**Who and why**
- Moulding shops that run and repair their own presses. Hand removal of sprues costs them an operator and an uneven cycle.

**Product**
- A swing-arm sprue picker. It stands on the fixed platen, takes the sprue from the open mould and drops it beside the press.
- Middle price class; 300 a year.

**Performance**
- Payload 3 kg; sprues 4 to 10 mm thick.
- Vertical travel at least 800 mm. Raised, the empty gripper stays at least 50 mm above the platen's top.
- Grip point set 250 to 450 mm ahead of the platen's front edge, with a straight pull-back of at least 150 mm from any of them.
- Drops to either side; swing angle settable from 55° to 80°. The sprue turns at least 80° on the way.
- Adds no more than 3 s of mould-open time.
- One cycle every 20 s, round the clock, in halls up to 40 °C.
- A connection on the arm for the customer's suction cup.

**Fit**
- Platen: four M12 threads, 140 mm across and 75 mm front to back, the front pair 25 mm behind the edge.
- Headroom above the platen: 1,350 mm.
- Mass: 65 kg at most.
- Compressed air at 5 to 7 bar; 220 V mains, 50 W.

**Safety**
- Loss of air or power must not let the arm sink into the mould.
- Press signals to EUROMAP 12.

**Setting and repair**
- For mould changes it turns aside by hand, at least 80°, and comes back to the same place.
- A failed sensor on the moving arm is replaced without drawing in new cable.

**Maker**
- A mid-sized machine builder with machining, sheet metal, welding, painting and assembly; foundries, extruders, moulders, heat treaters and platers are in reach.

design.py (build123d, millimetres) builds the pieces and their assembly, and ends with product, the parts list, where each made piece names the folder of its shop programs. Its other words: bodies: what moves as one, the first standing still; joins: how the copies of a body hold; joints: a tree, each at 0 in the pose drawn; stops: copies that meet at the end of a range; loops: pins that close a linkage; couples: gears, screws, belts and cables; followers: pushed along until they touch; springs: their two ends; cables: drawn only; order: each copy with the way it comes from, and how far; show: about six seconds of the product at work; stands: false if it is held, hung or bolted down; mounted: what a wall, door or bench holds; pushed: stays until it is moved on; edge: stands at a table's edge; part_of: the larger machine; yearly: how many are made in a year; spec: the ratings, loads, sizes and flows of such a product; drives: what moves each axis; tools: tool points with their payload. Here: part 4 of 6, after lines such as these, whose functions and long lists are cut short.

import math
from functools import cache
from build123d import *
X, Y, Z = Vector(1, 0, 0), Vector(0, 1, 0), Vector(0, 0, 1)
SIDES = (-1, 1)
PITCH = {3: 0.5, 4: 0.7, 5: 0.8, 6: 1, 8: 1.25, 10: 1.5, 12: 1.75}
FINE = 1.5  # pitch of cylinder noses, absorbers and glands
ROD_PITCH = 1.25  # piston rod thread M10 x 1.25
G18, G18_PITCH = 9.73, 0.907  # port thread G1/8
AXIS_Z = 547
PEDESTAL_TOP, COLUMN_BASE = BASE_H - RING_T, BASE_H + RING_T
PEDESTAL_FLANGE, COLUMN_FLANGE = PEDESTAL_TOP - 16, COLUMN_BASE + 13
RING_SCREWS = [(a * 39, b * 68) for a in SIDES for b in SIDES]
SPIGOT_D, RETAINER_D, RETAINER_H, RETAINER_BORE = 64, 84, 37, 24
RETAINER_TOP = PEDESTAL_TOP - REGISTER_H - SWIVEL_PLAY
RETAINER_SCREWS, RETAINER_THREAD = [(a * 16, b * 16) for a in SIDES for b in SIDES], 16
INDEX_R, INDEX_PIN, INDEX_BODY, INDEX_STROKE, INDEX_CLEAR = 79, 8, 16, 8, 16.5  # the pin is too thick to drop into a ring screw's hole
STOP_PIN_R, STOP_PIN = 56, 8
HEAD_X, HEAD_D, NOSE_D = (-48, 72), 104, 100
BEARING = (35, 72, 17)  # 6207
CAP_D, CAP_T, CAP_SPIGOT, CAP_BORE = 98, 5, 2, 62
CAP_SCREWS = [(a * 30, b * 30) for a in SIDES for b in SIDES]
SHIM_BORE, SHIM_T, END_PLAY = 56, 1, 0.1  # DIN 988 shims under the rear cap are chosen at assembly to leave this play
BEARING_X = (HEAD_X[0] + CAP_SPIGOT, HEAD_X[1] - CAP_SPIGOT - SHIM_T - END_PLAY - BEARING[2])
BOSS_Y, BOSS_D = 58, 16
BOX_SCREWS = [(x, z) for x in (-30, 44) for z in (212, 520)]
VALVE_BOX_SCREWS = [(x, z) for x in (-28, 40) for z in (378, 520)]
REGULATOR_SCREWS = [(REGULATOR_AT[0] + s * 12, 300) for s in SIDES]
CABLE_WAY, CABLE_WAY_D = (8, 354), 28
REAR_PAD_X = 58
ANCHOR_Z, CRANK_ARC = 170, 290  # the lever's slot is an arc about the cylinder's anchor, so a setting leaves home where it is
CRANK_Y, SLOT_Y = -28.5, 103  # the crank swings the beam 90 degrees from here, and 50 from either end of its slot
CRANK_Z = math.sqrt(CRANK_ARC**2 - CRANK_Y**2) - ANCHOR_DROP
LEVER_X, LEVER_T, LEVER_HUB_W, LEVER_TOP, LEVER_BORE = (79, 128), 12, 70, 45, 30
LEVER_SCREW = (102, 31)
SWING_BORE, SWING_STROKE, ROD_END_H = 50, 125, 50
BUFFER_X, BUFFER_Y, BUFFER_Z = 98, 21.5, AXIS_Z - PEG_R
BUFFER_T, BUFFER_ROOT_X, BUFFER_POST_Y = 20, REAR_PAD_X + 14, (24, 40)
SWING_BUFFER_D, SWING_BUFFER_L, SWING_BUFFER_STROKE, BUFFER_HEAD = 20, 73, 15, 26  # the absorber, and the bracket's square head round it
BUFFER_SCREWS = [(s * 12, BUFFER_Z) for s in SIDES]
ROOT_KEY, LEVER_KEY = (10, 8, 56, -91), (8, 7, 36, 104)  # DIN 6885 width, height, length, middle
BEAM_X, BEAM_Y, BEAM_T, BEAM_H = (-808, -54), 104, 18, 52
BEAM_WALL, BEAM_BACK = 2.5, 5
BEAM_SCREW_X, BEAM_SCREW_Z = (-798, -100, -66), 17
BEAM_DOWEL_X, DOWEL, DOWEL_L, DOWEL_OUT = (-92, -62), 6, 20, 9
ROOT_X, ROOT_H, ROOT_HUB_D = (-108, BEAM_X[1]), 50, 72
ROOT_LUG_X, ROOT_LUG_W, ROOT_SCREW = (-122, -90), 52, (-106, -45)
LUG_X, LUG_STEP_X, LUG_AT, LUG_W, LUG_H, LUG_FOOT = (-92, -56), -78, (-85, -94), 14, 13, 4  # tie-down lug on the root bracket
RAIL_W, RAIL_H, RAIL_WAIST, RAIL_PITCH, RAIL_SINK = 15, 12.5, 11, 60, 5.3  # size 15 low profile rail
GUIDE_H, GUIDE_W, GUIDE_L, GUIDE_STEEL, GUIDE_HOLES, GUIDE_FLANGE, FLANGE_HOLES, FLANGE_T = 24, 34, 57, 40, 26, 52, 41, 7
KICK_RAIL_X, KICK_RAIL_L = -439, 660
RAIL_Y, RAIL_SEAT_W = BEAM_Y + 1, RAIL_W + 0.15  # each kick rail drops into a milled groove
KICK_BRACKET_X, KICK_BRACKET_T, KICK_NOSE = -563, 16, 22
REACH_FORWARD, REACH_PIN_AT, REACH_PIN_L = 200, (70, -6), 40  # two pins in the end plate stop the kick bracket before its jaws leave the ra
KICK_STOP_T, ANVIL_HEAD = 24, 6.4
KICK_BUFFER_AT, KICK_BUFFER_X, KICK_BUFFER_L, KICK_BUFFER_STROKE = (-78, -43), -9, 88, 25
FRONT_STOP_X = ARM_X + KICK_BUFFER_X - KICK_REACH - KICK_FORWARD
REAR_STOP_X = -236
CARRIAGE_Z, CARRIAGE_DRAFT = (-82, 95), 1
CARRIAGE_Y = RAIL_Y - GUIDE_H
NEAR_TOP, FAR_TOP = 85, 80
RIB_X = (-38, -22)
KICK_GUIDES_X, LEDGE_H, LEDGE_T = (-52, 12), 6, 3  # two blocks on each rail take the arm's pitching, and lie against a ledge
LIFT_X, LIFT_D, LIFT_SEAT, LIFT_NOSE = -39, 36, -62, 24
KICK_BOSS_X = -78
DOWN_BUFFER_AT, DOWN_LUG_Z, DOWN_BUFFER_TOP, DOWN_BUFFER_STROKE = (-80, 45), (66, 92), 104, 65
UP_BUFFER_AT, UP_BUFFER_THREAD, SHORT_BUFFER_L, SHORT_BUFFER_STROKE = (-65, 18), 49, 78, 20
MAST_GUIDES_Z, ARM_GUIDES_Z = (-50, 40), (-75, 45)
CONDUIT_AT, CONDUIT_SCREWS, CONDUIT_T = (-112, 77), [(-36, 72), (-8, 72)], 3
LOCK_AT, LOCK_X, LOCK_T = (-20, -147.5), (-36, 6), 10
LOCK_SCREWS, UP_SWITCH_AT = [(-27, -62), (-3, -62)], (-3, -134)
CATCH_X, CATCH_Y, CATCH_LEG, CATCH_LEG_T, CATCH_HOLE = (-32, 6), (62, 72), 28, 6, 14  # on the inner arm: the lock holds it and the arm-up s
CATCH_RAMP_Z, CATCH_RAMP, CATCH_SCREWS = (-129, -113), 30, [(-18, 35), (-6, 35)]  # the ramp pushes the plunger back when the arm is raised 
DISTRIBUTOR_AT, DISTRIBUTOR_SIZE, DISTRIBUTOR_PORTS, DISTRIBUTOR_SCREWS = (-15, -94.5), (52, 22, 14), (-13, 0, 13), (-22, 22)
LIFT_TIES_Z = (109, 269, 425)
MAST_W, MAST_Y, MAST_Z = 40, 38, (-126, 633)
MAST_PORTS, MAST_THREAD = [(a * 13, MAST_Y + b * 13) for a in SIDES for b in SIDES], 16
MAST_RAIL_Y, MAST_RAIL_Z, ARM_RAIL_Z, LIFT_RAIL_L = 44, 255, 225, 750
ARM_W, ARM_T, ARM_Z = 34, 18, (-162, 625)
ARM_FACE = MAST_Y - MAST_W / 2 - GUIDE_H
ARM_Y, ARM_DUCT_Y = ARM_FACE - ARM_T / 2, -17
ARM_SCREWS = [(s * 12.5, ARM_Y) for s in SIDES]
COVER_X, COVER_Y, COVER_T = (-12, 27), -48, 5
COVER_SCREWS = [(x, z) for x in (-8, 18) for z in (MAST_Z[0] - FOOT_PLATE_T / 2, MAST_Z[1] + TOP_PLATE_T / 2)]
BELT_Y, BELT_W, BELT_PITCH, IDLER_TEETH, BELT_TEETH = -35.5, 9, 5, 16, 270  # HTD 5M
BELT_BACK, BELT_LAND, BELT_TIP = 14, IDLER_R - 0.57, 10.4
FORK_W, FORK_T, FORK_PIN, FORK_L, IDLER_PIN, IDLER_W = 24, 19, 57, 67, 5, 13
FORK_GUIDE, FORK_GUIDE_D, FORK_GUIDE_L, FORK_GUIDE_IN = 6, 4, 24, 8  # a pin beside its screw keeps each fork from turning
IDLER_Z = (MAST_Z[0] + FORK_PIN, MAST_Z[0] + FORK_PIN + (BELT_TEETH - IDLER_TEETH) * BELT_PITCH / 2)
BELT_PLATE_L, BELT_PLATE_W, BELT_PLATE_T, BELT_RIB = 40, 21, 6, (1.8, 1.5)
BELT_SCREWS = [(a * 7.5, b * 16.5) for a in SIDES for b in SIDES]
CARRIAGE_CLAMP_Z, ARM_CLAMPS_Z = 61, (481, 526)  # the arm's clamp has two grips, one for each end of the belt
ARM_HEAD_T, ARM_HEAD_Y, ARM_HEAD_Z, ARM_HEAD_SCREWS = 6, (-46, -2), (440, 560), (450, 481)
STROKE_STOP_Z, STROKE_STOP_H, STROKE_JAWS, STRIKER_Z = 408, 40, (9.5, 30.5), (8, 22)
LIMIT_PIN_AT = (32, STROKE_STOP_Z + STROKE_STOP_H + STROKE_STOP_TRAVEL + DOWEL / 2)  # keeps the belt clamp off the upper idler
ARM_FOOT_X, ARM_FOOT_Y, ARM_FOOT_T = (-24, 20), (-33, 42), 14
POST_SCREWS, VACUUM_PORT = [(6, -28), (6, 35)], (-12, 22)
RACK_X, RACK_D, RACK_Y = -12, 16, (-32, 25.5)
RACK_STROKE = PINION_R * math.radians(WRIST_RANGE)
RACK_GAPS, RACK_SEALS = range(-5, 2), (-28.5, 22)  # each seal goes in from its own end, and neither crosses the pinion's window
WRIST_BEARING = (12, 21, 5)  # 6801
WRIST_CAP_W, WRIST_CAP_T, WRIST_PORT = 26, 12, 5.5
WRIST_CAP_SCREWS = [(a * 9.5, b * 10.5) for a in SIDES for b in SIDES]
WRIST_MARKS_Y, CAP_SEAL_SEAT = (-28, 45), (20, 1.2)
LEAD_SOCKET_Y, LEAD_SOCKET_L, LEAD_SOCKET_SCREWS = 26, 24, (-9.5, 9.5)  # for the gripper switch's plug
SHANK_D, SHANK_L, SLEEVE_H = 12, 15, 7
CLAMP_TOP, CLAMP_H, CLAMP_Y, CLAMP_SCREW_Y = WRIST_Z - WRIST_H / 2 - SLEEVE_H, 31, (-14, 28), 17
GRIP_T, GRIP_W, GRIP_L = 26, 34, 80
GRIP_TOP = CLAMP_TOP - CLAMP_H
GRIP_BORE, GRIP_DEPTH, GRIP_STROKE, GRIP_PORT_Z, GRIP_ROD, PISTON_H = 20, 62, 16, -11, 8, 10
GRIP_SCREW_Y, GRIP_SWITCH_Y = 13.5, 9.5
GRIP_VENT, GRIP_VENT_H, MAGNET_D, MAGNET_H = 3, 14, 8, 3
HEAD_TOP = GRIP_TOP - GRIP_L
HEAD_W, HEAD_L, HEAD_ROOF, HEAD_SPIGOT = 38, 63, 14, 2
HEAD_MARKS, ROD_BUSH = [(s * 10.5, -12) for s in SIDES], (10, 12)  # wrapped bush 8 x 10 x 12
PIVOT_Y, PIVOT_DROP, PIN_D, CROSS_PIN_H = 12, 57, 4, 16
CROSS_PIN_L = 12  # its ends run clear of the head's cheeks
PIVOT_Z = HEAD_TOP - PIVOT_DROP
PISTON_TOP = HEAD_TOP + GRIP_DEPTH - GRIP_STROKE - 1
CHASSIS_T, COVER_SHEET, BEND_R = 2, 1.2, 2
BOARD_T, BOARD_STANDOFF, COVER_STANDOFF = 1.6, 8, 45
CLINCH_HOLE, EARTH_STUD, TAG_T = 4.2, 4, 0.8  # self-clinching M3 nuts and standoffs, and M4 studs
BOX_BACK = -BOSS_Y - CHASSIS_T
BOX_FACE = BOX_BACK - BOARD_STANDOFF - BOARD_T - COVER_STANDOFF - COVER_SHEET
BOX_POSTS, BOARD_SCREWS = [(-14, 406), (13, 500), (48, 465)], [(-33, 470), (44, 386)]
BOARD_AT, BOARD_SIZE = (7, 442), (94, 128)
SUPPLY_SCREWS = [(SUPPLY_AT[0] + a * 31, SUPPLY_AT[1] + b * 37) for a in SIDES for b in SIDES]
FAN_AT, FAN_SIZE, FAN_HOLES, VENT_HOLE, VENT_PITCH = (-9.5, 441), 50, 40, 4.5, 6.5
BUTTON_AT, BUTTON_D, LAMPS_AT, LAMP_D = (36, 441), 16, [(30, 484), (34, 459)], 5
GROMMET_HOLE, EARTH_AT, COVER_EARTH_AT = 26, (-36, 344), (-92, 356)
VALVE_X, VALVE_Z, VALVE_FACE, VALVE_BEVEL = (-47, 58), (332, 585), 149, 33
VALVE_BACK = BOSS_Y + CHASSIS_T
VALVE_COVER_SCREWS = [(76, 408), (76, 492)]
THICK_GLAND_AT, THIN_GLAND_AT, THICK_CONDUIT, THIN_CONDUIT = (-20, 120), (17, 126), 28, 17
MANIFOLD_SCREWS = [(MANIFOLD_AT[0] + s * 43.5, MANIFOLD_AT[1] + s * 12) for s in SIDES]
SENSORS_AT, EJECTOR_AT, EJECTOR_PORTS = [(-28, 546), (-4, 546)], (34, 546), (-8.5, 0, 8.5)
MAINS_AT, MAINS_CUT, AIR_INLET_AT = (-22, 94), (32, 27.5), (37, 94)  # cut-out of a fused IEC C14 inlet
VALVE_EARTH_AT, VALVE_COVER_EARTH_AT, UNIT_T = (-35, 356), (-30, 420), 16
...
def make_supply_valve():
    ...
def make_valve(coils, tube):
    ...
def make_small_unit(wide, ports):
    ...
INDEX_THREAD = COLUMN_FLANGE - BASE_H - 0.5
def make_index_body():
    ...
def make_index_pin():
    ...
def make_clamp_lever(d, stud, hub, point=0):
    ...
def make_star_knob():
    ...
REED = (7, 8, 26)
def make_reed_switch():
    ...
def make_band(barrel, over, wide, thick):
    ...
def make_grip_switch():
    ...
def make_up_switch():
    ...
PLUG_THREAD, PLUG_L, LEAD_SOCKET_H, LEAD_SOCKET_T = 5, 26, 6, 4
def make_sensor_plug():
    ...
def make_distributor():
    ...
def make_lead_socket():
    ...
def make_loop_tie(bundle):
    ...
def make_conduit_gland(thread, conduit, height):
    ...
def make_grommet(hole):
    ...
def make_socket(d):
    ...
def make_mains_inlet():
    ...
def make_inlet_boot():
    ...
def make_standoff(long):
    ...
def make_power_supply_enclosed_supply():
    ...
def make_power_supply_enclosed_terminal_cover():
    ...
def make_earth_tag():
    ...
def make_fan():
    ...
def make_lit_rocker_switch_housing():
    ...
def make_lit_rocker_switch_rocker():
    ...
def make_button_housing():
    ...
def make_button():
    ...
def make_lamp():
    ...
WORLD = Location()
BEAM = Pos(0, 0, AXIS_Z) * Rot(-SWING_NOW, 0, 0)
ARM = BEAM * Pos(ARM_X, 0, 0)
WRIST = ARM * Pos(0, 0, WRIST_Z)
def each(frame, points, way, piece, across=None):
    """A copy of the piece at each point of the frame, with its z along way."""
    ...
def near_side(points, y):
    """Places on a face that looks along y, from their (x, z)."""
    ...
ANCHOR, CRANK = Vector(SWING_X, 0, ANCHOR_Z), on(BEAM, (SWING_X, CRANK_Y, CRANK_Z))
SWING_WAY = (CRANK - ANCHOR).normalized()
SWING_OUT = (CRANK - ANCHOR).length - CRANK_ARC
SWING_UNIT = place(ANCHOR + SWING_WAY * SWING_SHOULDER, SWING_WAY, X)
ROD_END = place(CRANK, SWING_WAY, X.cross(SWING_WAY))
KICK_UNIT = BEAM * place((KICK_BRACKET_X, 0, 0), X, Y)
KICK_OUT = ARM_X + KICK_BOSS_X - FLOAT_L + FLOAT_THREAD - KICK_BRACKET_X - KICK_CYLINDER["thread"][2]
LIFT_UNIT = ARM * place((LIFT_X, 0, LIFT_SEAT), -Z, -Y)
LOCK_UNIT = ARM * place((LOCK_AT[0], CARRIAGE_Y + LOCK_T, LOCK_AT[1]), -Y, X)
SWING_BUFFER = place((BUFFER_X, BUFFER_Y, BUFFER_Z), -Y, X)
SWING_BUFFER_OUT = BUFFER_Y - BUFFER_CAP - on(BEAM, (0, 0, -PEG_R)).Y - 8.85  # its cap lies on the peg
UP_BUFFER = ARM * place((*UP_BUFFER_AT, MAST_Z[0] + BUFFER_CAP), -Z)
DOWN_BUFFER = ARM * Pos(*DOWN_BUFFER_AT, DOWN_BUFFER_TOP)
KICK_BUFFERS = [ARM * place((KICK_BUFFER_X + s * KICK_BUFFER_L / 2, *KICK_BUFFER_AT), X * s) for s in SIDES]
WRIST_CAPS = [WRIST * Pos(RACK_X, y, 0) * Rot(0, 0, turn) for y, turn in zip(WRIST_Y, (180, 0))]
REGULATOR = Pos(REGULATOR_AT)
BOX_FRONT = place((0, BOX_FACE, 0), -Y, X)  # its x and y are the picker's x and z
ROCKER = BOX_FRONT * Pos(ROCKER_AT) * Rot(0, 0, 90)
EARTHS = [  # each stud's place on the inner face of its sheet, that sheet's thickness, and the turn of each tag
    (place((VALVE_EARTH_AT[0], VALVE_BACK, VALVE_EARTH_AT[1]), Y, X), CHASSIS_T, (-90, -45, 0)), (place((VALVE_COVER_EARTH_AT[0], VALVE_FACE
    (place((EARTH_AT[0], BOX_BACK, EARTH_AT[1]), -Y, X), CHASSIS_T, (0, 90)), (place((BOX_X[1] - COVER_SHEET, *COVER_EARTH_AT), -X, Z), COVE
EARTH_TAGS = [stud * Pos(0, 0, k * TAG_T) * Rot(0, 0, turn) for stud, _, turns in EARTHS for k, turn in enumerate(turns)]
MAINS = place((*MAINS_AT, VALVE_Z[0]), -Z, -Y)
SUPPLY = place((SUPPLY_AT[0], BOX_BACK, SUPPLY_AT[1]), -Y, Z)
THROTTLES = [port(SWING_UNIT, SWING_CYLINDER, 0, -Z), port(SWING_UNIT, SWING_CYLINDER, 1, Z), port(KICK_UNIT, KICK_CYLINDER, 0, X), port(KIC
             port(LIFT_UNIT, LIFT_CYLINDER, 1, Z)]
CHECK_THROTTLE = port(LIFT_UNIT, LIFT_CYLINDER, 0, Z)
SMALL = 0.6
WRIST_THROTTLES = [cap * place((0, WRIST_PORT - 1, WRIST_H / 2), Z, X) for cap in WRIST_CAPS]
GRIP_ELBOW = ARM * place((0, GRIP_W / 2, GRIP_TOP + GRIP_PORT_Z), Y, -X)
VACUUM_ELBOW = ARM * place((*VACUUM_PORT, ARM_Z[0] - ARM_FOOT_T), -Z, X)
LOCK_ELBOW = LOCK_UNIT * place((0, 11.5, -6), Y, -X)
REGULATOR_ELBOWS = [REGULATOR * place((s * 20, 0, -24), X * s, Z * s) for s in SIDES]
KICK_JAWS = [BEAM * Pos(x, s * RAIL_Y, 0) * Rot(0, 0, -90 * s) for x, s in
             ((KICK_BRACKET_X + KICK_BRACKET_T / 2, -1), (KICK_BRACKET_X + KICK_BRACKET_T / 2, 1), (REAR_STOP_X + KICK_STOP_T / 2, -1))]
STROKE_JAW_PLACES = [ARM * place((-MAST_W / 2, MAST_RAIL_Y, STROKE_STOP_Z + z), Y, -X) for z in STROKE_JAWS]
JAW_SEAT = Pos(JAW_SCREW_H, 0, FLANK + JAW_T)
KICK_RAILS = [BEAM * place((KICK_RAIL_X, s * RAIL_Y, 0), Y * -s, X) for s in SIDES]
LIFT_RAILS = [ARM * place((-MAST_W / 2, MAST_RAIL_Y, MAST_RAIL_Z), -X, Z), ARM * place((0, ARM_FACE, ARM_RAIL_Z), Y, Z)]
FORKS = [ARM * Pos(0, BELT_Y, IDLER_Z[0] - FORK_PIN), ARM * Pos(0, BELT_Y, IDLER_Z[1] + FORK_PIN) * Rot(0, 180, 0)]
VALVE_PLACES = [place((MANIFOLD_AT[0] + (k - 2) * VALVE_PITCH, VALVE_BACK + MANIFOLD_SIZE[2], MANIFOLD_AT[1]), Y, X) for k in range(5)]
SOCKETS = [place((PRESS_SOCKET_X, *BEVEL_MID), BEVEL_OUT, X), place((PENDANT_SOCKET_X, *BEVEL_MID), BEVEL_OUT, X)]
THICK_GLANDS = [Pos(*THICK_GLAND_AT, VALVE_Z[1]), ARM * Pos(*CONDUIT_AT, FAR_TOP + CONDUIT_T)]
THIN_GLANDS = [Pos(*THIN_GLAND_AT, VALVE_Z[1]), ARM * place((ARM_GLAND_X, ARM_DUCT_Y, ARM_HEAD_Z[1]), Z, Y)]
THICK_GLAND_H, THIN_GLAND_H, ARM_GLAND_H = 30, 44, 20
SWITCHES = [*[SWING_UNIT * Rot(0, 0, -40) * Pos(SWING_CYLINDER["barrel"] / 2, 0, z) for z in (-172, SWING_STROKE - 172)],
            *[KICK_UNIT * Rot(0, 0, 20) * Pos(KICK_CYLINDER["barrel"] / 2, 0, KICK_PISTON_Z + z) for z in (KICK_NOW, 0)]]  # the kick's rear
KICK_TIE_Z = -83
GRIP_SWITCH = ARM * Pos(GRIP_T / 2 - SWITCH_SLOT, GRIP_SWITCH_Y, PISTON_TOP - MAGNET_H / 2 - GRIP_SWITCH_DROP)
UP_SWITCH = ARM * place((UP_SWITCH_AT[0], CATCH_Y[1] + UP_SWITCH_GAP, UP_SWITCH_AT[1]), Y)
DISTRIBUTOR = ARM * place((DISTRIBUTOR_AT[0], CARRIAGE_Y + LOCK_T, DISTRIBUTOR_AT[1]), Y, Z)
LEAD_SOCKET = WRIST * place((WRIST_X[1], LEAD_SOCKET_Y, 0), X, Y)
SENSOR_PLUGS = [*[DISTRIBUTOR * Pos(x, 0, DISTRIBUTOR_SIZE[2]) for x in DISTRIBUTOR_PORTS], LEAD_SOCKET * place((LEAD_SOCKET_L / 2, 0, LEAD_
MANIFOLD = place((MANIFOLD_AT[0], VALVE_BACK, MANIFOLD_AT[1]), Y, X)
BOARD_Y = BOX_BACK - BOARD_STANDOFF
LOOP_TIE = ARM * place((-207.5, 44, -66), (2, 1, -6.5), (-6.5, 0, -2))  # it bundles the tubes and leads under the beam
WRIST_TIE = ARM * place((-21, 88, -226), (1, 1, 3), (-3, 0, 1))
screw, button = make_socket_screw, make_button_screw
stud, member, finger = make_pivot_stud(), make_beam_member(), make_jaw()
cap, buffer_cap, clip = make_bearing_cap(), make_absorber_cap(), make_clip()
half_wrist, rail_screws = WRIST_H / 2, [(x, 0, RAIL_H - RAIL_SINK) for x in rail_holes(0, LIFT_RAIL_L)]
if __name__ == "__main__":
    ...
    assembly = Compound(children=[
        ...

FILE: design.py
        Pos(STOP_PIN_R, 0, COLUMN_BASE - 16) * make_dowel(STOP_PIN, 16),  # Stop pin-1
        Pos(0, 0, RETAINER_TOP - RETAINER_H) * make_retainer(),  # Retainer-1
        *each(WORLD, [(*p, RETAINER_TOP - RETAINER_H + 9) for p in RETAINER_SCREWS], -Z, screw(8, 40)),  # Retainer screw
        WORLD * make_column(),  # Column-1
        *each(WORLD, [(*p, COLUMN_FLANGE) for p in RING_SCREWS], Z, screw(8, 22)),  # Upper ring screw
        Pos(-INDEX_R, 0, COLUMN_FLANGE) * make_index_body(),  # Index body-1
        Pos(-INDEX_R, 0, COLUMN_FLANGE) * make_index_pin(),  # Index pin-1
        *each(BEAM, [(x, 0, 0) for x in BEARING_X], X, make_swing_bearing_outer()),  # Swing bearing outer
        *each(BEAM, [(x, 0, 0) for x in BEARING_X], X, make_swing_bearing_inner()),  # Swing bearing inner
        *[place((x, 0, AXIS_Z), X * s, Y) * cap for x, s in zip(HEAD_X, SIDES)],  # Bearing cap
        place((HEAD_X[1] - CAP_SPIGOT, 0, AXIS_Z), -X) * make_ring(SHIM_BORE, BEARING[1] - 0.2, SHIM_T),  # Bearing shim-1
        *[c for x, s in zip(HEAD_X, SIDES) for c in each(WORLD, [(x + s * CAP_T, y, AXIS_Z + z) for y, z in CAP_SCREWS], X * s, make_cap_screw())],  # Cap screw
        BEAM * place((0, 0, 0), X, Z) * make_swing_shaft(),  # Swing shaft-1
        BEAM * place((BEARING_X[0] + BEARING[2], 0, 0), X) * make_shaft_spacer(),  # Shaft spacer-1
        BEAM * place((SHAFT_THREAD[0], 0, 0), X) * make_locknut(),  # Locknut-1
        BEAM * Pos(ROOT_KEY[3], 0, key_seat(ROOT_KEY, BEARING[0])[0]) * make_key(ROOT_KEY),  # Root key-1
        BEAM * place((LEVER_KEY[3], 0, -key_seat(LEVER_KEY, LEVER_BORE)[0]), -Z, X) * make_key(LEVER_KEY),  # Lever key-1
        BEAM * make_swing_lever(),  # Swing lever-1
        BEAM * place((LEVER_SCREW[0], 11 - LEVER_HUB_W / 2, LEVER_SCREW[1]), -Y) * screw(8, 45),  # Lever screw-1
        place((REAR_PAD_X, 0, ANCHOR_Z), X) * stud,  # Pivot stud-1
        BEAM * place((LEVER_X[1] - LEVER_T, CRANK_Y, CRANK_Z), -X) * stud,  # Pivot stud-2
        place((REAR_PAD_X + STUD_GROOVE[0], 0, ANCHOR_Z), X, -Z) * clip,  # Clip-1
        BEAM * place((LEVER_X[1] - LEVER_T - STUD_GROOVE[0], CRANK_Y, CRANK_Z), -X, -Z) * clip,  # Clip-2
        BEAM * place((LEVER_X[1], CRANK_Y, CRANK_Z), X) * make_ring(13, 24, 2.5),  # Crank washer-1
        BEAM * place((LEVER_X[1] + 2.5, CRANK_Y, CRANK_Z), X) * make_insert_nut(12, 18, 10.8, 14.4),  # Crank nut-1
        SWING_UNIT * make_barrel(SWING_CYLINDER),  # Swing cylinder-1
        SWING_UNIT * make_cylinder_caps(SWING_CYLINDER),  # Swing cylinder caps-1
        SWING_UNIT * Pos(0, 0, SWING_OUT) * make_piston_rod(SWING_CYLINDER),  # Swing rod-1
        ROD_END * make_rod_end_female_body(),  # Rod end-1
        ROD_END * make_rod_end_female_ball(),  # Rod end ball-1
        place(CRANK - SWING_WAY * (ROD_END_H + 6), SWING_WAY, X) * make_nut(12, 18, 6),  # Rod end nut-1
        *[p * make_reed_switch() for p in SWITCHES],  # Reed switch
        *[p * Pos(-SWING_CYLINDER["barrel"] / 2, 0, 0) * make_band(SWING_CYLINDER["barrel"], REED[:2], 5, 0.6) for p in SWITCHES[:2]],  # Swing band
        *[p * make_throttle(G18, 1) for p in THROTTLES],  # Throttle
        *[p * make_throttle_needle(1) for p in THROTTLES],  # Throttle needle
        CHECK_THROTTLE * make_check_throttle(),  # Check throttle-1
        CHECK_THROTTLE * make_throttle_needle(1),  # Check needle-1
        Pos(0, 0, BUFFER_Z) * make_absorber_bracket(),  # Absorber bracket-1
        *each(WORLD, [(BUFFER_ROOT_X, y, z) for y, z in BUFFER_SCREWS], X, screw(8, 30)),  # Bracket screw
        SWING_BUFFER * make_absorber(SWING_BUFFER_D, SWING_BUFFER_L, SWING_BUFFER_STROKE),  # Swing absorber-1
        SWING_BUFFER * Pos(0, 0, SWING_BUFFER_OUT - SWING_BUFFER_STROKE) * make_absorber_rod(SWING_BUFFER_D, SWING_BUFFER_STROKE),  # Swing absorber rod-1
        SWING_BUFFER * Pos(0, 0, SWING_BUFFER_OUT) * buffer_cap,  # Swing absorber cap-1
        UP_BUFFER * make_absorber(14, SHORT_BUFFER_L, SHORT_BUFFER_STROKE),  # Short absorber-1
        UP_BUFFER * Pos(0, 0, -SHORT_BUFFER_STROKE) * make_absorber_rod(14, SHORT_BUFFER_STROKE),  # Short absorber rod-1
        UP_BUFFER * buffer_cap,  # Short absorber cap-1
        ARM * Pos(*UP_BUFFER_AT, CARRIAGE_Z[0] - 7) * make_nut(14, 21, 7),  # Short absorber nut-1
        BEAM * make_root_bracket(),  # Root bracket-1
        BEAM * place((ROOT_SCREW[0], 9 - ROOT_LUG_W / 2, ROOT_SCREW[1]), -Y) * screw(10, 40),  # Root screw-1
        BEAM * Pos(0, LUG_AT[1], ROOT_H / 2) * make_root_lug(),  # Root lug-1
        BEAM * Pos(*LUG_AT, ROOT_H / 2 + LUG_FOOT) * screw(5, 10),  # Lug screw-1
        *[c for s in SIDES for c in each(BEAM, [(x, s * (BEAM_Y + DOWEL_OUT), 0) for x in BEAM_DOWEL_X], Y * -s, make_dowel(DOWEL, DOWEL_L))],  # Beam dowel
        *[BEAM * Rot(turn, 0, 0) * Pos(0, BEAM_Y, 0) * member for turn in (180, 0)],  # Beam member
        *[c for s in SIDES for c in each(BEAM, [(x, s * (BEAM_Y + BEAM_BACK), t * BEAM_SCREW_Z) for x in BEAM_SCREW_X for t in SIDES], Y * s, screw(6, 16))],  # Beam screw
        BEAM * Pos(BEAM_X[0], 0, 0) * make_end_plate(),  # End plate-1
        *each(BEAM, [(KICK_BRACKET_X - REACH_FORWARD, s * REACH_PIN_AT[0], REACH_PIN_AT[1]) for s in SIDES], -X, make_dowel(DOWEL, REACH_PIN_L)),  # Reach pin
        *[p * make_rail(KICK_RAIL_L) for p in KICK_RAILS],  # Kick rail
        *[c for p in KICK_RAILS for c in each(p, [(x, 0, RAIL_H - RAIL_SINK) for x in rail_holes(0, KICK_RAIL_L)], Z, screw(4, 16))],  # Kick rail screw
        BEAM * Pos(KICK_BRACKET_X, 0, 0) * make_kick_bracket(),  # Kick bracket-1
        BEAM * place((FRONT_STOP_X - ANVIL_HEAD, *KICK_BUFFER_AT), X) * make_hexagon_bolt(10, 70, 16, ANVIL_HEAD),  # Anvil bolt-1
        BEAM * place((KICK_BRACKET_X + KICK_BRACKET_T, *KICK_BUFFER_AT), X) * make_nut(10, 16, 5),  # Anvil nut-1
        BEAM * Pos(REAR_STOP_X, 0, 0) * make_kick_stop(),  # Kick stop-1
        *[p * make_rail_jaw() for p in KICK_JAWS + STROKE_JAW_PLACES],  # Rail jaw
        KICK_JAWS[0] * JAW_SEAT * Rot(0, 0, -90) * make_clamp_lever(6, 25, 50),  # Reach lever-1
        KICK_JAWS[1] * JAW_SEAT * make_star_knob(),  # Reach knob-1
        *[p * JAW_SEAT * screw(6, 25) for p in KICK_JAWS[2:] + STROKE_JAW_PLACES],  # Jaw screw
        KICK_UNIT * make_barrel(KICK_CYLINDER),  # Kick cylinder-1
        KICK_UNIT * make_cylinder_caps(KICK_CYLINDER),  # Kick cylinder caps-1
        KICK_UNIT * Pos(0, 0, KICK_OUT) * make_piston_rod(KICK_CYLINDER),  # Kick rod-1
        KICK_UNIT * Pos(0, 0, KICK_BRACKET_T) * make_nut(KICK_NOSE, 27, 7),  # Kick nose nut-1
        *[p * Pos(-KICK_CYLINDER["barrel"] / 2, 0, 0) * make_band(KICK_CYLINDER["barrel"], REED[:2], 5, 0.6) for p in SWITCHES[2:]],  # Kick band
        KICK_UNIT * place((0, 0, KICK_TIE_Z), Z, Y) * make_band(KICK_CYLINDER["barrel"], (6.2, 4), 5, 1),  # Kick tie-1
        LOOP_TIE * make_loop_tie(12),  # Loop tie-1
        WRIST_TIE * make_loop_tie(7.4),  # Wrist tie-1
        ARM * place((KICK_BOSS_X, 0, 0), -X) * make_floating_joint(),  # Floating joint-1
        *[p * make_nut(10, 16, 5) for p in (ARM * place((KICK_BOSS_X - FLOAT_L, 0, 0), -X), ARM * Pos(LIFT_X, 0, MAST_Z[0]), ARM * place((LIFT_X, 0, COVER_Z[0]), -Z))],  # Rod nut
        ARM * make_carriage(),  # Carriage-1
        *[ARM * place((x, s * RAIL_Y, 0), Y * -s, X) * make_guide_block(True) for s in SIDES for x in KICK_GUIDES_X],  # Kick block
        *[c for s in SIDES for c in each(ARM, [(xc + x, s * (CARRIAGE_Y + FLANGE_T), z) for xc in KICK_GUIDES_X for x, z in guide_holes(FLANGE_HOLES)], Y * s, screw(4, 16))],  # Kick block screw
        KICK_BUFFERS[1] * make_absorber(20, KICK_BUFFER_L, KICK_BUFFER_STROKE, 2),  # Kick absorber-1
        *[p * make_absorber_rod(20, KICK_BUFFER_STROKE) for p in KICK_BUFFERS],  # Kick absorber rod
        *[p * Pos(0, 0, KICK_BUFFER_STROKE) * buffer_cap for p in KICK_BUFFERS],  # Kick absorber cap
        DOWN_BUFFER * make_absorber(20, 150, DOWN_BUFFER_STROKE),  # Descent absorber-1
        DOWN_BUFFER * make_absorber_rod(20, DOWN_BUFFER_STROKE),  # Descent absorber rod-1
        DOWN_BUFFER * Pos(0, 0, DOWN_BUFFER_STROKE) * buffer_cap,  # Descent absorber cap-1
        *[ARM * p * make_nut(20, 26, 8) for p in (place((RIB_X[1], *KICK_BUFFER_AT), X, Z), Pos(*DOWN_BUFFER_AT, DOWN_LUG_Z[1]))],  # Absorber nut
        place((BUFFER_X, BUFFER_POST_Y[1], BUFFER_Z), Y, Z) * make_nut(SWING_BUFFER_D, 26, 8),  # Absorber nut-3
        LIFT_UNIT * make_barrel(LIFT_CYLINDER),  # Lift cylinder-1
        LIFT_UNIT * make_cylinder_caps(LIFT_CYLINDER),  # Lift cylinder caps-1
        LIFT_UNIT * make_piston_rod(LIFT_CYLINDER),  # Lift rod-1
        ARM * place((LIFT_X, 0, CARRIAGE_Z[0]), -Z, Y) * make_nut(LIFT_NOSE, 30, 8),  # Lift nose nut-1
        *each(ARM, [(LIFT_X, 0, z + s * 3.5) for z in LIFT_TIES_Z for s in SIDES], Z, make_band(LIFT_CYLINDER["barrel"], (6.2, 4), 3, 1), -X),  # Tube tie
        ARM * Pos(0, 0, FAR_TOP) * make_conduit_bracket(),  # Conduit bracket-1
        *each(ARM, [(*p, FAR_TOP + CONDUIT_T) for p in CONDUIT_SCREWS], Z, screw(5, 12)),  # Conduit screw
        ARM * Pos(0, CARRIAGE_Y, 0) * make_lock_bracket(),  # Lock bracket-1
        *each(ARM, near_side(LOCK_SCREWS, CARRIAGE_Y + LOCK_T), Y, screw(6, 20)),  # Lock screw
        LOCK_UNIT * make_lock_cylinder(),  # Lock cylinder-1
        LOCK_UNIT * make_lock_plunger(),  # Lock plunger-1
        *[p * make_elbow(5, 9, 4, 16) for p in (LOCK_ELBOW, GRIP_ELBOW, VACUUM_ELBOW)],  # Small elbow
        ARM * Pos(*VACUUM_PORT, ARM_Z[0]) * make_set_screw(5, 5),  # Vacuum plug-1
        UP_SWITCH * make_up_switch(),  # Up switch-1
        ARM * place((UP_SWITCH_AT[0], CARRIAGE_Y + LOCK_T, UP_SWITCH_AT[1]), Y) * make_nut(8, 13, 4),  # Switch nut-1
        DISTRIBUTOR * make_distributor(),  # Distributor-1
        *each(DISTRIBUTOR, [(x, 0, DISTRIBUTOR_SIZE[2]) for x in DISTRIBUTOR_SCREWS], Z, screw(3, 20)),  # Distributor screw
        LEAD_SOCKET * make_lead_socket(),  # Lead socket-1
        *each(LEAD_SOCKET, [(-4, y, LEAD_SOCKET_T) for y in LEAD_SOCKET_SCREWS], Z, screw(3, 10)),  # Socket screw
        *[p * make_sensor_plug() for p in SENSOR_PLUGS],  # Sensor plug
        ARM * make_lock_catch(),  # Lock catch-1
        *each(ARM, [(*p, ARM_Z[0] + CATCH_LEG_T) for p in CATCH_SCREWS], Z, screw(5, 16)),  # Catch screw
        *each(ARM, [(-MAST_W / 2, MAST_RAIL_Y, z) for z in MAST_GUIDES_Z], -X, make_guide_block(False), Z),  # Lift block
        *each(ARM, [(0, ARM_FACE, z) for z in ARM_GUIDES_Z], Y, make_guide_block(False), Z),  # Lift block
        *each(ARM, [(SCREW_SEAT_X, MAST_RAIL_Y + y, zc + z) for zc in MAST_GUIDES_Z for z, y in guide_holes()], -X, screw(4, 16)),  # Mast block screw
        *each(ARM, [(x, MAST_Y + MAST_W / 2, zc + z) for zc in ARM_GUIDES_Z for z, x in guide_holes()], Y, screw(4, 45)),  # Arm block screw
        *[p * make_rail(LIFT_RAIL_L) for p in LIFT_RAILS],  # Lift rail
        *each(LIFT_RAILS[0], rail_screws, Z, screw(4, 16)),  # Mast rail screw
        *each(LIFT_RAILS[1], rail_screws, Z, screw(4, 14)),  # Arm rail screw
        ARM * make_mast(),  # Mast-1
        ARM * place((-MAST_W / 2 - DOWEL_OUT, *LIMIT_PIN_AT), X) * make_dowel(DOWEL, DOWEL_L),  # Limit pin-1
        ARM * Pos(0, 0, COVER_Z[0]) * make_mast_foot(),  # Mast foot-1
        ARM * Pos(0, 0, MAST_Z[1]) * make_mast_top(),  # Mast top-1
        *each(ARM, [(*p, COVER_Z[0] + 8) for p in MAST_PORTS + [(0, BELT_Y)]], -Z, screw(6, 20)),  # Mast screw
        *each(ARM, [(*p, COVER_Z[1] - 6) for p in MAST_PORTS], Z, screw(6, 20)),  # Mast screw
        ARM * Pos(0, BELT_Y, COVER_Z[1]) * screw(6, 35),  # Tension screw-1
        *each(ARM, [(0, BELT_Y, z) for z in (MAST_Z[1] - 3, IDLER_Z[1] + FORK_PIN)], Z, make_nut(6, 10, 3), X),  # Tension nut
        ARM * make_mast_cover(),  # Mast cover-1
        *each(ARM, near_side(COVER_SCREWS, COVER_Y - COVER_T), -Y, button(3, 10)),  # Mast cover screw
        *[p * make_pulley_fork() for p in FORKS],  # Pulley fork
        *[p * Pos(FORK_GUIDE, FORK_GUIDE, FORK_GUIDE_IN - FORK_GUIDE_L) * make_dowel(FORK_GUIDE_D, FORK_GUIDE_L) for p in FORKS],  # Fork pin
        *each(ARM, [(0, BELT_Y - 9, z) for z in IDLER_Z], Y, make_dowel(5, 18)),  # Idler pin
        *each(ARM, [(0, BELT_Y, z) for z in IDLER_Z], Y, make_idler()),  # Idler
        *each(ARM, [(0, BELT_Y, z) for z in IDLER_Z], Y, make_idler_core()),  # Idler core
        ARM * Pos(0, BELT_Y, 0) * make_belt(),  # Belt-1
        ARM * place((BELT_PLATE_T - BELT_TIP, BELT_Y, CARRIAGE_CLAMP_Z), -X, Y) * make_belt_plate(),  # Belt plate-1
        ARM * place((BELT_TIP - BELT_PLATE_T, BELT_Y, mid(ARM_CLAMPS_Z)), X, Y) * make_belt_plate(ARM_CLAMPS_Z),  # Belt end plate-1
        *each(ARM, [(-BELT_BACK - 16, BELT_Y + y, CARRIAGE_CLAMP_Z + z) for y, z in BELT_SCREWS], -X, screw(3, 25)),  # Belt screw
        *each(ARM, [(ARM_W / 2 + ARM_HEAD_T, BELT_Y + y, zc + z) for zc in ARM_CLAMPS_Z for y, z in BELT_SCREWS], X, screw(3, 20)),  # Belt end screw
        ARM * Pos(0, 0, STROKE_STOP_Z) * make_stroke_stop(),  # Stroke stop-1
        ARM * make_inner_arm(),  # Inner arm-1
        ARM * make_arm_head(),  # Arm head-1
        *each(ARM, [(ARM_W / 2 + ARM_HEAD_T, ARM_DUCT_Y, z) for z in ARM_HEAD_SCREWS], X, screw(4, 14)),  # Arm head screw
        ARM * Pos(0, 0, ARM_Z[0] - ARM_FOOT_T) * make_arm_foot(),  # Arm foot-1
        *each(ARM, [(*p, ARM_Z[0] - ARM_FOOT_T + 6) for p in ARM_SCREWS], -Z, screw(5, 20)),  # Arm foot screw
        *each(WRIST, [(0, y, half_wrist) for _, y in POST_SCREWS], Z, make_wrist_post(), X),  # Wrist post
        *each(WRIST, [(*p, 5.5 - half_wrist) for p in POST_SCREWS], -Z, screw(5, 60)),  # Post screw
        WRIST * make_wrist_body(),  # Wrist body-1
        *[p * make_wrist_cap() for p in WRIST_CAPS],  # Wrist cap
        *[p * place((0, 0.1 - CAP_SEAL_SEAT[1] / 2, 0), Y) * make_o_ring(17, 1.5) for p in WRIST_CAPS],  # Cap seal
        *[c for p in WRIST_CAPS for c in each(p, near_side(WRIST_CAP_SCREWS, WRIST_CAP_T), Y, screw(3, 20))],  # Wrist cap screw
        WRIST * place((RACK_X, RACK_Y[0] - 30, 0), -Y) * screw(5, 30),  # Short stop screw-1
        WRIST * place((RACK_X, RACK_Y[1] + RACK_STROKE + 45, 0), Y) * make_hexagon_bolt(5, 45, 8, 3.5),  # Long stop screw-1
        *[p * place((0, WRIST_CAP_T, 0), Y) * make_nut(5, 8, 5) for p in WRIST_CAPS],  # Sealing nut
        *[p * make_throttle(5, SMALL) for p in WRIST_THROTTLES],  # Small throttle
        *[p * make_throttle_needle(SMALL) for p in WRIST_THROTTLES],  # Small throttle needle
        WRIST * place((RACK_X, 0, 0), Y, X) * make_rack_piston(),  # Rack piston-1
        *each(WRIST, [(RACK_X, y, 0) for y in RACK_SEALS], Y, make_o_ring(13, 1.5)),  # Rack seal
        WRIST * Rot(0, 0, 180) * make_wrist_pinion(),  # Wrist pinion-1
        *each(WRIST, [(0, 0, -half_wrist), (0, 0, PINION_SHOULDER[1])], Z, make_wrist_bearing_outer()),  # Wrist bearing outer
        *each(WRIST, [(0, 0, -half_wrist), (0, 0, PINION_SHOULDER[1])], Z, make_ring(WRIST_BEARING[0], 14.9, WRIST_BEARING[2], 0.3)),  # Wrist bearing inner
        WRIST * Pos(0, 0, half_wrist) * make_ring(5.3, 15, 1.2),  # Pinion washer-1
        WRIST * Pos(0, 0, half_wrist + 1.2) * screw(5, 10),  # Pinion screw-1
        ARM * Pos(0, 0, CLAMP_TOP) * make_ring(SHANK_D + 0.1, 15, SLEEVE_H),  # Wrist sleeve-1
        ARM * Pos(0, 0, GRIP_TOP) * make_gripper_clamp(),  # Gripper clamp-1
        *each(ARM, [(5 - GRIP_T / 2, CLAMP_SCREW_Y, GRIP_TOP + z) for z in CLAMP_SCREWS_Z], -X, screw(5, 20)),  # Clamp screw
        ARM * Pos(0, 0, GRIP_TOP) * make_gripper_body(),  # Gripper body-1
        GRIP_SWITCH * make_grip_switch(),  # Grip switch-1
        ARM * Pos(0, 0, HEAD_TOP) * make_gripper_head(),  # Gripper head-1
        ARM * Pos(0, 0, HEAD_TOP + HEAD_SPIGOT - ROD_BUSH[1]) * make_rod_bush(),  # Rod bush-1
        *each(ARM, [(0, s * GRIP_SCREW_Y, HEAD_TOP - HEAD_ROOF) for s in SIDES], -Z, screw(3, 20)),  # Head screw
        ARM * Pos(0, 0, PISTON_TOP) * make_gripper_piston(),  # Gripper piston-1
        ARM * Pos(0, 0, PISTON_TOP - MAGNET_H) * make_magnet(),  # Piston magnet-1
        ARM * Pos(0, 0, PISTON_TOP - PISTON_H / 2) * make_o_ring(17, 1.5),  # Piston seal-1
        ARM * Pos(0, 0, HEAD_TOP + HEAD_SPIGOT) * make_gripper_spring(),  # Gripper spring-1
        *[ARM * Pos(0, 0, PIVOT_Z) * Rot(0, 0, turn) * finger for turn in (180, 0)],  # Jaw
        *each(ARM, [(-GRIP_T / 2, s * PIVOT_Y, PIVOT_Z) for s in SIDES], X, make_dowel(PIN_D, GRIP_T)),  # Jaw pin
        ARM * place((-CROSS_PIN_L / 2, 0, PIVOT_Z + CROSS_PIN_H), X) * make_dowel(PIN_D, CROSS_PIN_L),  # Cross pin-1
        place((0, -BOSS_Y, 0), -Y, X) * make_box_chassis(),  # Box chassis-1
        *each(WORLD, near_side(BOX_SCREWS, BOX_BACK), -Y, screw(5, 10)),  # Chassis screw
        *each(WORLD, near_side(VALVE_BOX_SCREWS + REGULATOR_SCREWS, VALVE_BACK), Y, screw(5, 10)),  # Chassis screw
        *[place((CABLE_WAY[0], s * BOSS_Y, CABLE_WAY[1]), Y * s) * make_grommet(GROMMET_HOLE) for s in SIDES],  # Grommet
        *[p * Pos(0, 0, -sheet) * make_earth_stud() for p, sheet, _ in EARTHS],  # Earth stud
        *[p * make_earth_tag() for p in EARTH_TAGS],  # Earth tag
        *[p * Pos(0, 0, len(tags) * TAG_T) * make_insert_nut(EARTH_STUD, 7, 3.2, 5) for p, _, tags in EARTHS],  # Earth nut
        SUPPLY * make_power_supply_enclosed_supply(),  # Power supply-1
        SUPPLY * make_power_supply_enclosed_terminal_cover(),  # Terminal cover-1
        *each(WORLD, near_side(SUPPLY_SCREWS, -BOSS_Y), Y, make_ring(3.2, 7, 0.5)),  # Supply washer
        *each(WORLD, near_side(SUPPLY_SCREWS, 0.5 - BOSS_Y), Y, button(3, 4)),  # Supply screw

        *each(WORLD, near_side(BOX_POSTS + BOARD_SCREWS, -BOSS_Y), -Y, make_ring(3, CLINCH_HOLE, CHASSIS_T + BOARD_STANDOFF)),  # Board standoff
        place((BOARD_AT[0], BOARD_Y, BOARD_AT[1]), -Y, X) * make_controller_board(),  # Controller board-1
        *each(WORLD, near_side(BOX_POSTS, BOARD_Y - BOARD_T), -Y, make_standoff(COVER_STANDOFF)),  # Cover standoff
        *each(WORLD, near_side(BOARD_SCREWS, BOARD_Y - BOARD_T) + near_side(BOX_POSTS, BOX_FACE), -Y, button(3, 6)),  # Box screw
        *each(WORLD, near_side(FAN_SCREWS, BOX_FACE), -Y, button(3, 10)),  # Fan screw
        WORLD * make_box_cover(),  # Box cover-1
        BOX_FRONT * Pos(*FAN_AT, -COVER_SHEET - 10) * make_fan(),  # Fan-1
        ROCKER * make_lit_rocker_switch_housing(),  # Mains switch-1
        ROCKER * make_lit_rocker_switch_rocker(),  # Mains rocker-1
        BOX_FRONT * Pos(BUTTON_AT) * make_button_housing(),  # Stop switch-1
        BOX_FRONT * Pos(BUTTON_AT) * make_button(),  # Stop button-1
        BOX_FRONT * Pos(*BUTTON_AT, -COVER_SHEET - 3) * make_nut(BUTTON_D, 19, 3),  # Panel nut-1
        *each(BOX_FRONT, LAMPS_AT, Z, make_lamp()),  # Lamp
        WORLD * make_valve_chassis(),  # Valve chassis-1
        WORLD * make_valve_cover(),  # Valve cover-1
        *[c for x, s in zip(VALVE_X, SIDES) for c in each(WORLD, [(x, y, z) for y, z in VALVE_COVER_SCREWS], X * s, button(3, 6))],  # Valve cover screw
        *each(WORLD, near_side(MANIFOLD_SCREWS + SMALL_UNIT_SCREWS, BOSS_Y), -Y, make_clinch_nut()),  # Clinch nut
        *[c for x, s in zip(VALVE_INNER_X, SIDES) for c in each(WORLD, [(x - s * CHASSIS_T, y, z) for y, z in VALVE_COVER_SCREWS], X * -s, make_clinch_nut())],  # Clinch nut
        MANIFOLD * make_manifold(),  # Manifold-1
        MANIFOLD * make_supply_valve(),  # Supply valve-1
        VALVE_PLACES[0] * make_valve(2, 6),  # Swing valve-1
        *[p * make_valve(1, 6) for p in VALVE_PLACES[1:3]],  # Axis valve
        VALVE_PLACES[3] * make_valve(2, 4),  # Grip valve-1
        VALVE_PLACES[4] * make_valve(1, 4),  # Tool valve-1
        *each(WORLD, near_side(SENSORS_AT, VALVE_BACK), Y, make_small_unit(18, (0,)), X),  # Pressure switch
        *each(WORLD, near_side([EJECTOR_AT], VALVE_BACK), Y, make_small_unit(26, EJECTOR_PORTS), X),  # Ejector
        *each(WORLD, near_side(MANIFOLD_SCREWS + SMALL_UNIT_SCREWS, VALVE_BACK + UNIT_T), Y, screw(3, 20)),  # Unit screw
        SOCKETS[0] * make_socket(PRESS_SOCKET_D),  # Press socket-1
        SOCKETS[1] * make_socket(PENDANT_SOCKET_D),  # Pendant socket-1
        MAINS * make_mains_inlet(),  # Mains inlet-1
        MAINS * make_inlet_boot(),  # Inlet boot-1
        SOCKETS[0] * Pos(0, 0, -CHASSIS_T - 4) * make_nut(PRESS_SOCKET_D, 27, 4),  # Press socket nut-1
        SOCKETS[1] * Pos(0, 0, -CHASSIS_T - 3) * make_nut(PENDANT_SOCKET_D, 19, 3),  # Panel nut-2
        Pos(*AIR_INLET_AT, VALVE_Z[0]) * make_grommet(GROMMET_HOLE),  # Grommet-3
        *[p * make_conduit_gland(THICK_THREAD, THICK_CONDUIT, THICK_GLAND_H) for p in THICK_GLANDS],  # Thick gland
        *[p * Pos(0, 0, -t - 6) * make_nut(THICK_THREAD, 36, 6) for p, t in zip(THICK_GLANDS, (CHASSIS_T, CONDUIT_T))],  # Thick gland nut
        THIN_GLANDS[0] * make_conduit_gland(THIN_THREAD, THIN_CONDUIT, THIN_GLAND_H),  # Thin gland-1
        THIN_GLANDS[1] * make_conduit_gland(THIN_THREAD, THIN_CONDUIT, ARM_GLAND_H),  # Arm gland-1
        THIN_GLANDS[0] * Pos(0, 0, -CHASSIS_T - 6) * make_nut(THIN_THREAD, 24, 6),  # Thin gland nut-1
        WORLD * make_regulator_bracket(),  # Regulator bracket-1
        REGULATOR * make_regulator(),  # Regulator-1
        REGULATOR * make_regulator_bowl(),  # Regulator bowl-1
        REGULATOR * make_gauge_dial(),  # Gauge dial-1
        REGULATOR * Pos(0, 0, CHASSIS_T) * make_regulator_nut(),  # Regulator nut-1
        REGULATOR_ELBOWS[0] * make_elbow(13.16, 15, 9, 24),  # Inlet elbow-1
        REGULATOR_ELBOWS[1] * make_elbow(13.16, 16, 8, 24),  # Outlet elbow-1
    ])


# ---------------------------------------------------------------- the product

GREY, BOX_GREY, DARK, ORANGE = "#a4a8ac paint", "#c2c2c0 paint", "#494e56 paint", "#e87f1e paint"
CAST, PLATE, PROFILE, SHEET = "aluminium A356", "aluminium 6061-T6", "aluminium 6063-T6", "steel DC01"
MADE = {
    "Pedestal": ("cast iron", GREY), "Name plate": ("aluminium 5052-H32", "aluminium"), "Lower ring": ("steel C45", "blackened steel"), "Upper ring": ("steel C45", "blackened steel"),
    "Retainer": ("steel C45", "blackened steel"), "Column": (CAST, GREY), "Bearing cap": ("steel C45", "blackened steel"), "Swing shaft": ("steel C45", "blackened steel"),
    "Shaft spacer": ("mild steel S235", "blackened steel"), "Swing lever": ("ductile iron", "#363b44 paint"), "Pivot stud": ("alloy steel 42CrMo4", "zinc steel"), "Absorber bracket": ("steel C45", "blackened steel"),
    "Root bracket": (PLATE, GREY), "Beam member": (PROFILE, "aluminium"), "End plate": (PLATE, ORANGE), "Kick bracket": (PLATE, "aluminium"), "Kick stop": (PLATE, DARK), "Rail jaw": ("alloy steel 42CrMo4", "blackened steel"),
    "Carriage": (CAST, DARK), "Conduit bracket": (SHEET, ORANGE), "Lock bracket": (PLATE, "#2c2e33 paint"), "Mast": (PROFILE, "aluminium"), "Mast top": (PLATE, DARK), "Mast foot": (PLATE, DARK),
    "Mast cover": (PROFILE, "aluminium"), "Pulley fork": (PLATE, "aluminium"), "Belt plate": (PLATE, "aluminium"), "Inner arm": (PROFILE, "aluminium"), "Arm head": (PLATE, "aluminium"),
    "Stroke stop": ("mild steel S235", DARK), "Arm foot": (PLATE, "aluminium"), "Wrist post": (PLATE, "aluminium"), "Wrist body": (PLATE, "aluminium"), "Wrist cap": (PLATE, "aluminium"),
    "Rack piston": ("stainless steel 303", "stainless steel"), "Wrist pinion": ("alloy steel 42CrMo4", "blackened steel"), "Gripper clamp": (PLATE, "aluminium"), "Gripper body": (PLATE, "aluminium"),
    "Gripper head": (PLATE, "#24262c paint"), "Gripper piston": ("stainless steel 303", "stainless steel"), "Gripper spring": ("spring steel", "steel"), "Jaw": ("alloy steel 42CrMo4", "nickel"),
    "Box chassis": (SHEET, BOX_GREY), "Box cover": (SHEET, BOX_GREY), "Valve chassis": (SHEET, BOX_GREY), "Valve cover": (SHEET, BOX_GREY), "Regulator bracket": (SHEET, "zinc steel"),
    "Controller board": ("FR4", "green"), "Lock catch": ("steel C45", "blackened steel"), "Root lug": (PLATE, "aluminium"), "Belt end plate": (PLATE, "aluminium"),
}
BLACK, BRIGHT = "blackened steel", "zinc steel"
# Socket screws are class 12.9. Screws and pivot studs that have no locking nut go in with medium thread locker; the jaw screws, which are settings, go in oiled.
STANDARD = {
    "Lower ring screw": ("ISO4762 M8x25", BLACK), "Upper ring screw": ("ISO4762 M8x22", BLACK), "Retainer screw": ("ISO4762 M8x40", BLACK), "Cap screw": ("ISO10642 M5x16", BLACK),
    "Lever screw": ("ISO4762 M8x45", BRIGHT), "Root screw": ("ISO4762 M10x40", BLACK), "Bracket screw": ("ISO4762 M8x30", BLACK), "Beam screw": ("ISO4762 M6x16", BLACK),
    "Kick rail screw": ("ISO4762 M4x16", BLACK), "Mast rail screw": ("ISO4762 M4x16", BLACK), "Arm rail screw": ("ISO4762 M4x14", BLACK), "Kick block screw": ("ISO4762 M4x16", BLACK), "Mast block screw": ("ISO4762 M4x16", BLACK),
    "Arm block screw": ("ISO4762 M4x45", BLACK), "Jaw screw": ("ISO4762 M6x25", BLACK), "Conduit screw": ("ISO4762 M5x12", BLACK), "Lock screw": ("ISO4762 M6x20", BLACK),
    "Mast screw": ("ISO4762 M6x20", BLACK), "Tension screw": ("ISO4762 M6x35", BLACK), "Mast cover screw": ("ISO7380 M3x10", BRIGHT), "Belt screw": ("ISO4762 M3x25", BLACK),
    "Arm head screw": ("ISO4762 M4x14", BLACK), "Arm foot screw": ("ISO4762 M5x20", BLACK), "Post screw": ("ISO4762 M5x60", BLACK), "Wrist cap screw": ("ISO4762 M3x20", BLACK),
    "Short stop screw": ("ISO4762 M5x30", BLACK), "Long stop screw": ("ISO4017 M5x45", BLACK), "Vacuum plug": ("ISO4026 M5x5", BLACK), "Pinion screw": ("ISO4762 M5x10", BLACK),
    "Clamp screw": ("ISO4762 M5x20", BLACK), "Head screw": ("ISO4762 M3x20", BLACK), "Chassis screw": ("ISO4762 M5x10", BRIGHT), "Supply screw": ("ISO7380 M3x4", BRIGHT),
    "Box screw": ("ISO7380 M3x6", BRIGHT), "Valve cover screw": ("ISO7380 M3x6", BRIGHT), "Fan screw": ("ISO7380 M3x10", BRIGHT), "Unit screw": ("ISO4762 M3x20", BLACK),
    "Bonding screw": ("ISO4762 M8x12", BLACK), "Lug screw": ("ISO4762 M5x10", BLACK), "Catch screw": ("ISO4762 M5x16", BLACK), "Belt end screw": ("ISO4762 M3x20", BLACK),
    "Distributor screw": ("ISO4762 M3x20", BLACK), "Socket screw": ("ISO4762 M3x10", BLACK),
    "Earth stud": ("STUD M4x10", BRIGHT), "Earth nut": ("ISO10511 M4", BRIGHT), "Clinch nut": ("CLINCH M3", BRIGHT), "Board standoff": ("STANDOFF M3x10", BRIGHT),
    "Anvil bolt": ("ISO4017 M10x70", BRIGHT), "Anvil nut": ("ISO4035 M10", BRIGHT), "Tension nut": ("ISO4035 M6", BRIGHT),
    "Crank nut": ("ISO7040 M12", BRIGHT), "Crank washer": ("ISO7089 M12", BRIGHT), "Supply washer": ("ISO7089 M3", BRIGHT), "Rod end nut": ("ISO4035 M12", BRIGHT),
    "Rod nut": ("ISO4035 M10x1.25", BRIGHT), "Short absorber nut": ("ISO4035 M14x1.5", BLACK), "Switch nut": ("ISO4035 M8x1", BRIGHT), "Clip": ("DIN6799 9", BLACK),
    "Stop pin": ("ISO2338 8x16", "steel"), "Idler pin": ("ISO2338 5x18", "steel"), "Fork pin": ("ISO2338 4x24", "steel"),
    "Beam dowel": ("ISO2338 6x20", "steel"), "Limit pin": ("ISO2338 6x20", "steel"), "Reach pin": ("ISO2338 6x40", "steel"), "Piston magnet": ("MAGNET 8x3", "nickel"),
    "Rack seal": ("ORING 13x1.5", "black rubber"), "Cap seal": ("ORING 17x1.5", "black rubber"), "Piston seal": ("ORING 17x1.5", "black rubber"),
    "Wrist bearing outer": ("BEARING 6801", "steel"), "Wrist bearing inner": ("BEARING 6801", "steel"),
}


def thread(male, d, pitch, start, end):
    ends = [list(p) if isinstance(p, tuple) else [0, 0, p] for p in (start, end)]
    return {"male": male, "d": d, "pitch": pitch, "from": ends[0], "to": ends[1]}


def unit(name, **parts):
    """The pieces of one bought unit: material, finish, grams and threads of each."""
    return {piece.replace("_", " "): {"bought": name, "material": p[0], "finish": p[1], "grams": p[2], **({"threads": list(p[3:])} if p[3:] else {})} for piece, p in parts.items()}


def cylinder_threads(c):
    ports = [thread(False, G18, G18_PITCH, (0, c["caps"] / 2, z), (0, c["caps"] / 2 - PORT_DEPTH, z)) for z in (-c["port"][0], c["port"][1] - c["long"])]
    return ports + [thread(True, c["nose"], FINE, 0, c["nose_l"])] * bool(c["nose"])


def rod_thread(c, pitch):
    return thread(True, c["thread"][0], pitch, *c["thread"][1:])


ALLOY, NYLON, STEEL, BLACK_PLASTIC, CAP_ORANGE = "aluminium", "PA6", "steel", "black plastic", "#f0602a plastic"
BOUGHT = {
    **unit("round air cylinder 50 x 125, adjustable air cushions of 7 J at both ends, rear eye, magnetic piston, 1178 N at 6 bar", Swing_cylinder=("stainless steel 304", "aluminium", 280),
           Swing_cylinder_caps=(ALLOY, "aluminium", 330, *cylinder_threads(SWING_CYLINDER)), Swing_rod=(STEEL, "chrome", 440, rod_thread(SWING_CYLINDER, PITCH[12]))),
    **unit("round air cylinder 25 x 250, magnetic piston, 295 N at 6 bar", Kick_cylinder=("stainless steel 304", "aluminium", 180),
           Kick_cylinder_caps=(ALLOY, "black", 120, *cylinder_threads(KICK_CYLINDER)), Kick_rod=(STEEL, "chrome", 250, rod_thread(KICK_CYLINDER, ROD_PITCH))),
    **unit("round air cylinder 32 x 500, magnetic piston, 483 N at 6 bar", Lift_cylinder=(ALLOY, "aluminium", 310),
           Lift_cylinder_caps=(ALLOY, "black", 160, *cylinder_threads(LIFT_CYLINDER)), Lift_rod=(STEEL, "chrome", 650, rod_thread(LIFT_CYLINDER, ROD_PITCH))),
    **unit("locking air cylinder 16 x 12, spring extended, with a pull knob, 44 N at 6 bar", Lock_cylinder=(ALLOY, "black", 45, thread(True, 16, FINE, 0, 12), thread(False, 5, 0.8, (0, 11.5, -6), (0, 6, -6))), Lock_plunger=(STEEL, "chrome", 40)),
    **unit("hydraulic shock absorber M20 x 1.5, stroke 15, 59 J", Swing_absorber=(STEEL, BLACK, 140, thread(True, SWING_BUFFER_D, FINE, 0, -SWING_BUFFER_L)), Swing_absorber_rod=(STEEL, "chrome", 11), Swing_absorber_cap=("TPU", CAP_ORANGE, 3)),
    **unit("hydraulic shock absorber M14 x 1.5, stroke 20, 25 J", Short_absorber=(STEEL, BLACK, 80, thread(True, 14, FINE, 0, -SHORT_BUFFER_L)), Short_absorber_rod=(STEEL, "chrome", 5), Short_absorber_cap=("TPU", CAP_ORANGE, 3)),
    **unit("double-ended hydraulic shock absorber M20 x 1.5, stroke 25, 30 J", Kick_absorber=(STEEL, BLACK, 170, thread(True, 20, FINE, 0, -KICK_BUFFER_L)), Kick_absorber_rod=(STEEL, "chrome", 14), Kick_absorber_cap=("TPU", CAP_ORANGE, 3)),
    **unit("hydraulic shock absorber M20 x 1.5, stroke 65, 65 J", Descent_absorber=(STEEL, BLACK, 290, thread(True, 20, FINE, 0, -150)), Descent_absorber_rod=(STEEL, "chrome", 22), Descent_absorber_cap=("TPU", CAP_ORANGE, 3)),
    **unit("profile rail and two flanged carriages 15, low, 660 long, 7.8 kN", Kick_rail=("bearing steel", "ground steel", 825), Kick_block=("bearing steel", "ground steel", 210)),
    **unit("profile rail and two carriages 15, low, 750 long, 7.8 kN", Lift_rail=("bearing steel", BLACK, 940),
           Lift_block=("bearing steel", "ground steel", 150, *[thread(False, 4, PITCH[4], (*p, GUIDE_H), (*p, GUIDE_H - 6.5)) for p in guide_holes()])),
    **unit("ball bearing 6207-2RS, 35 x 72 x 17", Swing_bearing_outer=("bearing steel", "steel", 200), Swing_bearing_inner=("bearing steel", "steel", 90)),
    **unit("toothed idler HTD 5M, 16 teeth, 9 mm belt, on ball bearings, bore 5", Idler=(ALLOY, "aluminium", 14), Idler_core=("bearing steel", "steel", 5)),
    **unit("timing belt HTD 5M, 9 wide, open-ended, polyurethane with steel cords, 700 N working tension, cut 1350 long", Belt=("TPU", "black rubber", 45)),
    **unit("index plunger M16x1.5, hardened pin 8, travel 8, long thread", Index_body=(STEEL, BRIGHT, 35, thread(True, INDEX_BODY, FINE, 0, -INDEX_THREAD)), Index_pin=("steel pin with a PA6 knob", BLACK_PLASTIC, 28)),
    **unit("hardened press-in bush DIN 179 A 8 x 12 x 10", Index_bush=("bearing steel", "ground steel", 4.7)),
    **unit("hardened dowel pin 4 m6 x 26, steel, ISO 8734", Jaw_pin=("bearing steel", "ground steel", 2.6)),
    **unit("hardened dowel pin 4 m6 x 12, steel, ISO 8734", Cross_pin=("bearing steel", "ground steel", 1.2)),
    **unit("wrapped composite bush 8 x 10 x 12", Rod_bush=(STEEL, "tin", 2.5)),
    **unit("shim ring DIN 988 56 x 72, 1 thick or as measured", Bearing_shim=(STEEL, "steel", 12.5)),
    **unit("grooved pin with round head ISO 8746 2 x 6", Plate_rivet=(STEEL, "nickel", 0.2)),
    **unit("ratchet clamping lever M8 x 25, hardened cone point, lever 63", Swivel_lever=("zinc", "black", 80, thread(True, 8, PITCH[8], 0, -25))),
    **unit("ratchet clamping lever M6 x 25, tall hub, lever 63", Reach_lever=("zinc", "black", 90, thread(True, 6, PITCH[6], 0, -25))),
    **unit("star knob 32, M6x25 stud, DIN 6336", Reach_knob=(NYLON, BLACK_PLASTIC, 18, thread(True, 6, PITCH[6], 0, -25))),
    **unit("female rod end M12, right-hand, bore 12, 19 kN", Rod_end=(BRIGHT, BRIGHT, 81, thread(False, 12, PITCH[12], -ROD_END_H, 22 - ROD_END_H)), Rod_end_ball=("bearing steel", "chrome", 26)),
    **unit("floating joint M10 x 1.25", Floating_joint=(STEEL, BLACK, 75, thread(True, 10, ROD_PITCH, 0, -12), thread(False, 10, ROD_PITCH, FLOAT_L, FLOAT_L - FLOAT_THREAD - 2))),
    **unit("self-locking bearing nut KM7, M35 x 1.5", Locknut=(STEEL, "steel", 60, thread(False, BEARING[0], FINE, 0, 8))),
    **unit("parallel key DIN 6885 A 10 x 8 x 56", Root_key=(STEEL, "steel", 34)),
    **unit("parallel key DIN 6885 A 8 x 7 x 36", Lever_key=(STEEL, "steel", 15)),
    **unit("cylinder nut M22 x 1.5", Kick_nose_nut=(STEEL, BRIGHT, 14, thread(False, KICK_NOSE, FINE, 0, 7))),
    **unit("cylinder nut M24 x 1.5", Lift_nose_nut=(STEEL, BRIGHT, 20, thread(False, LIFT_NOSE, FINE, 0, 8))),
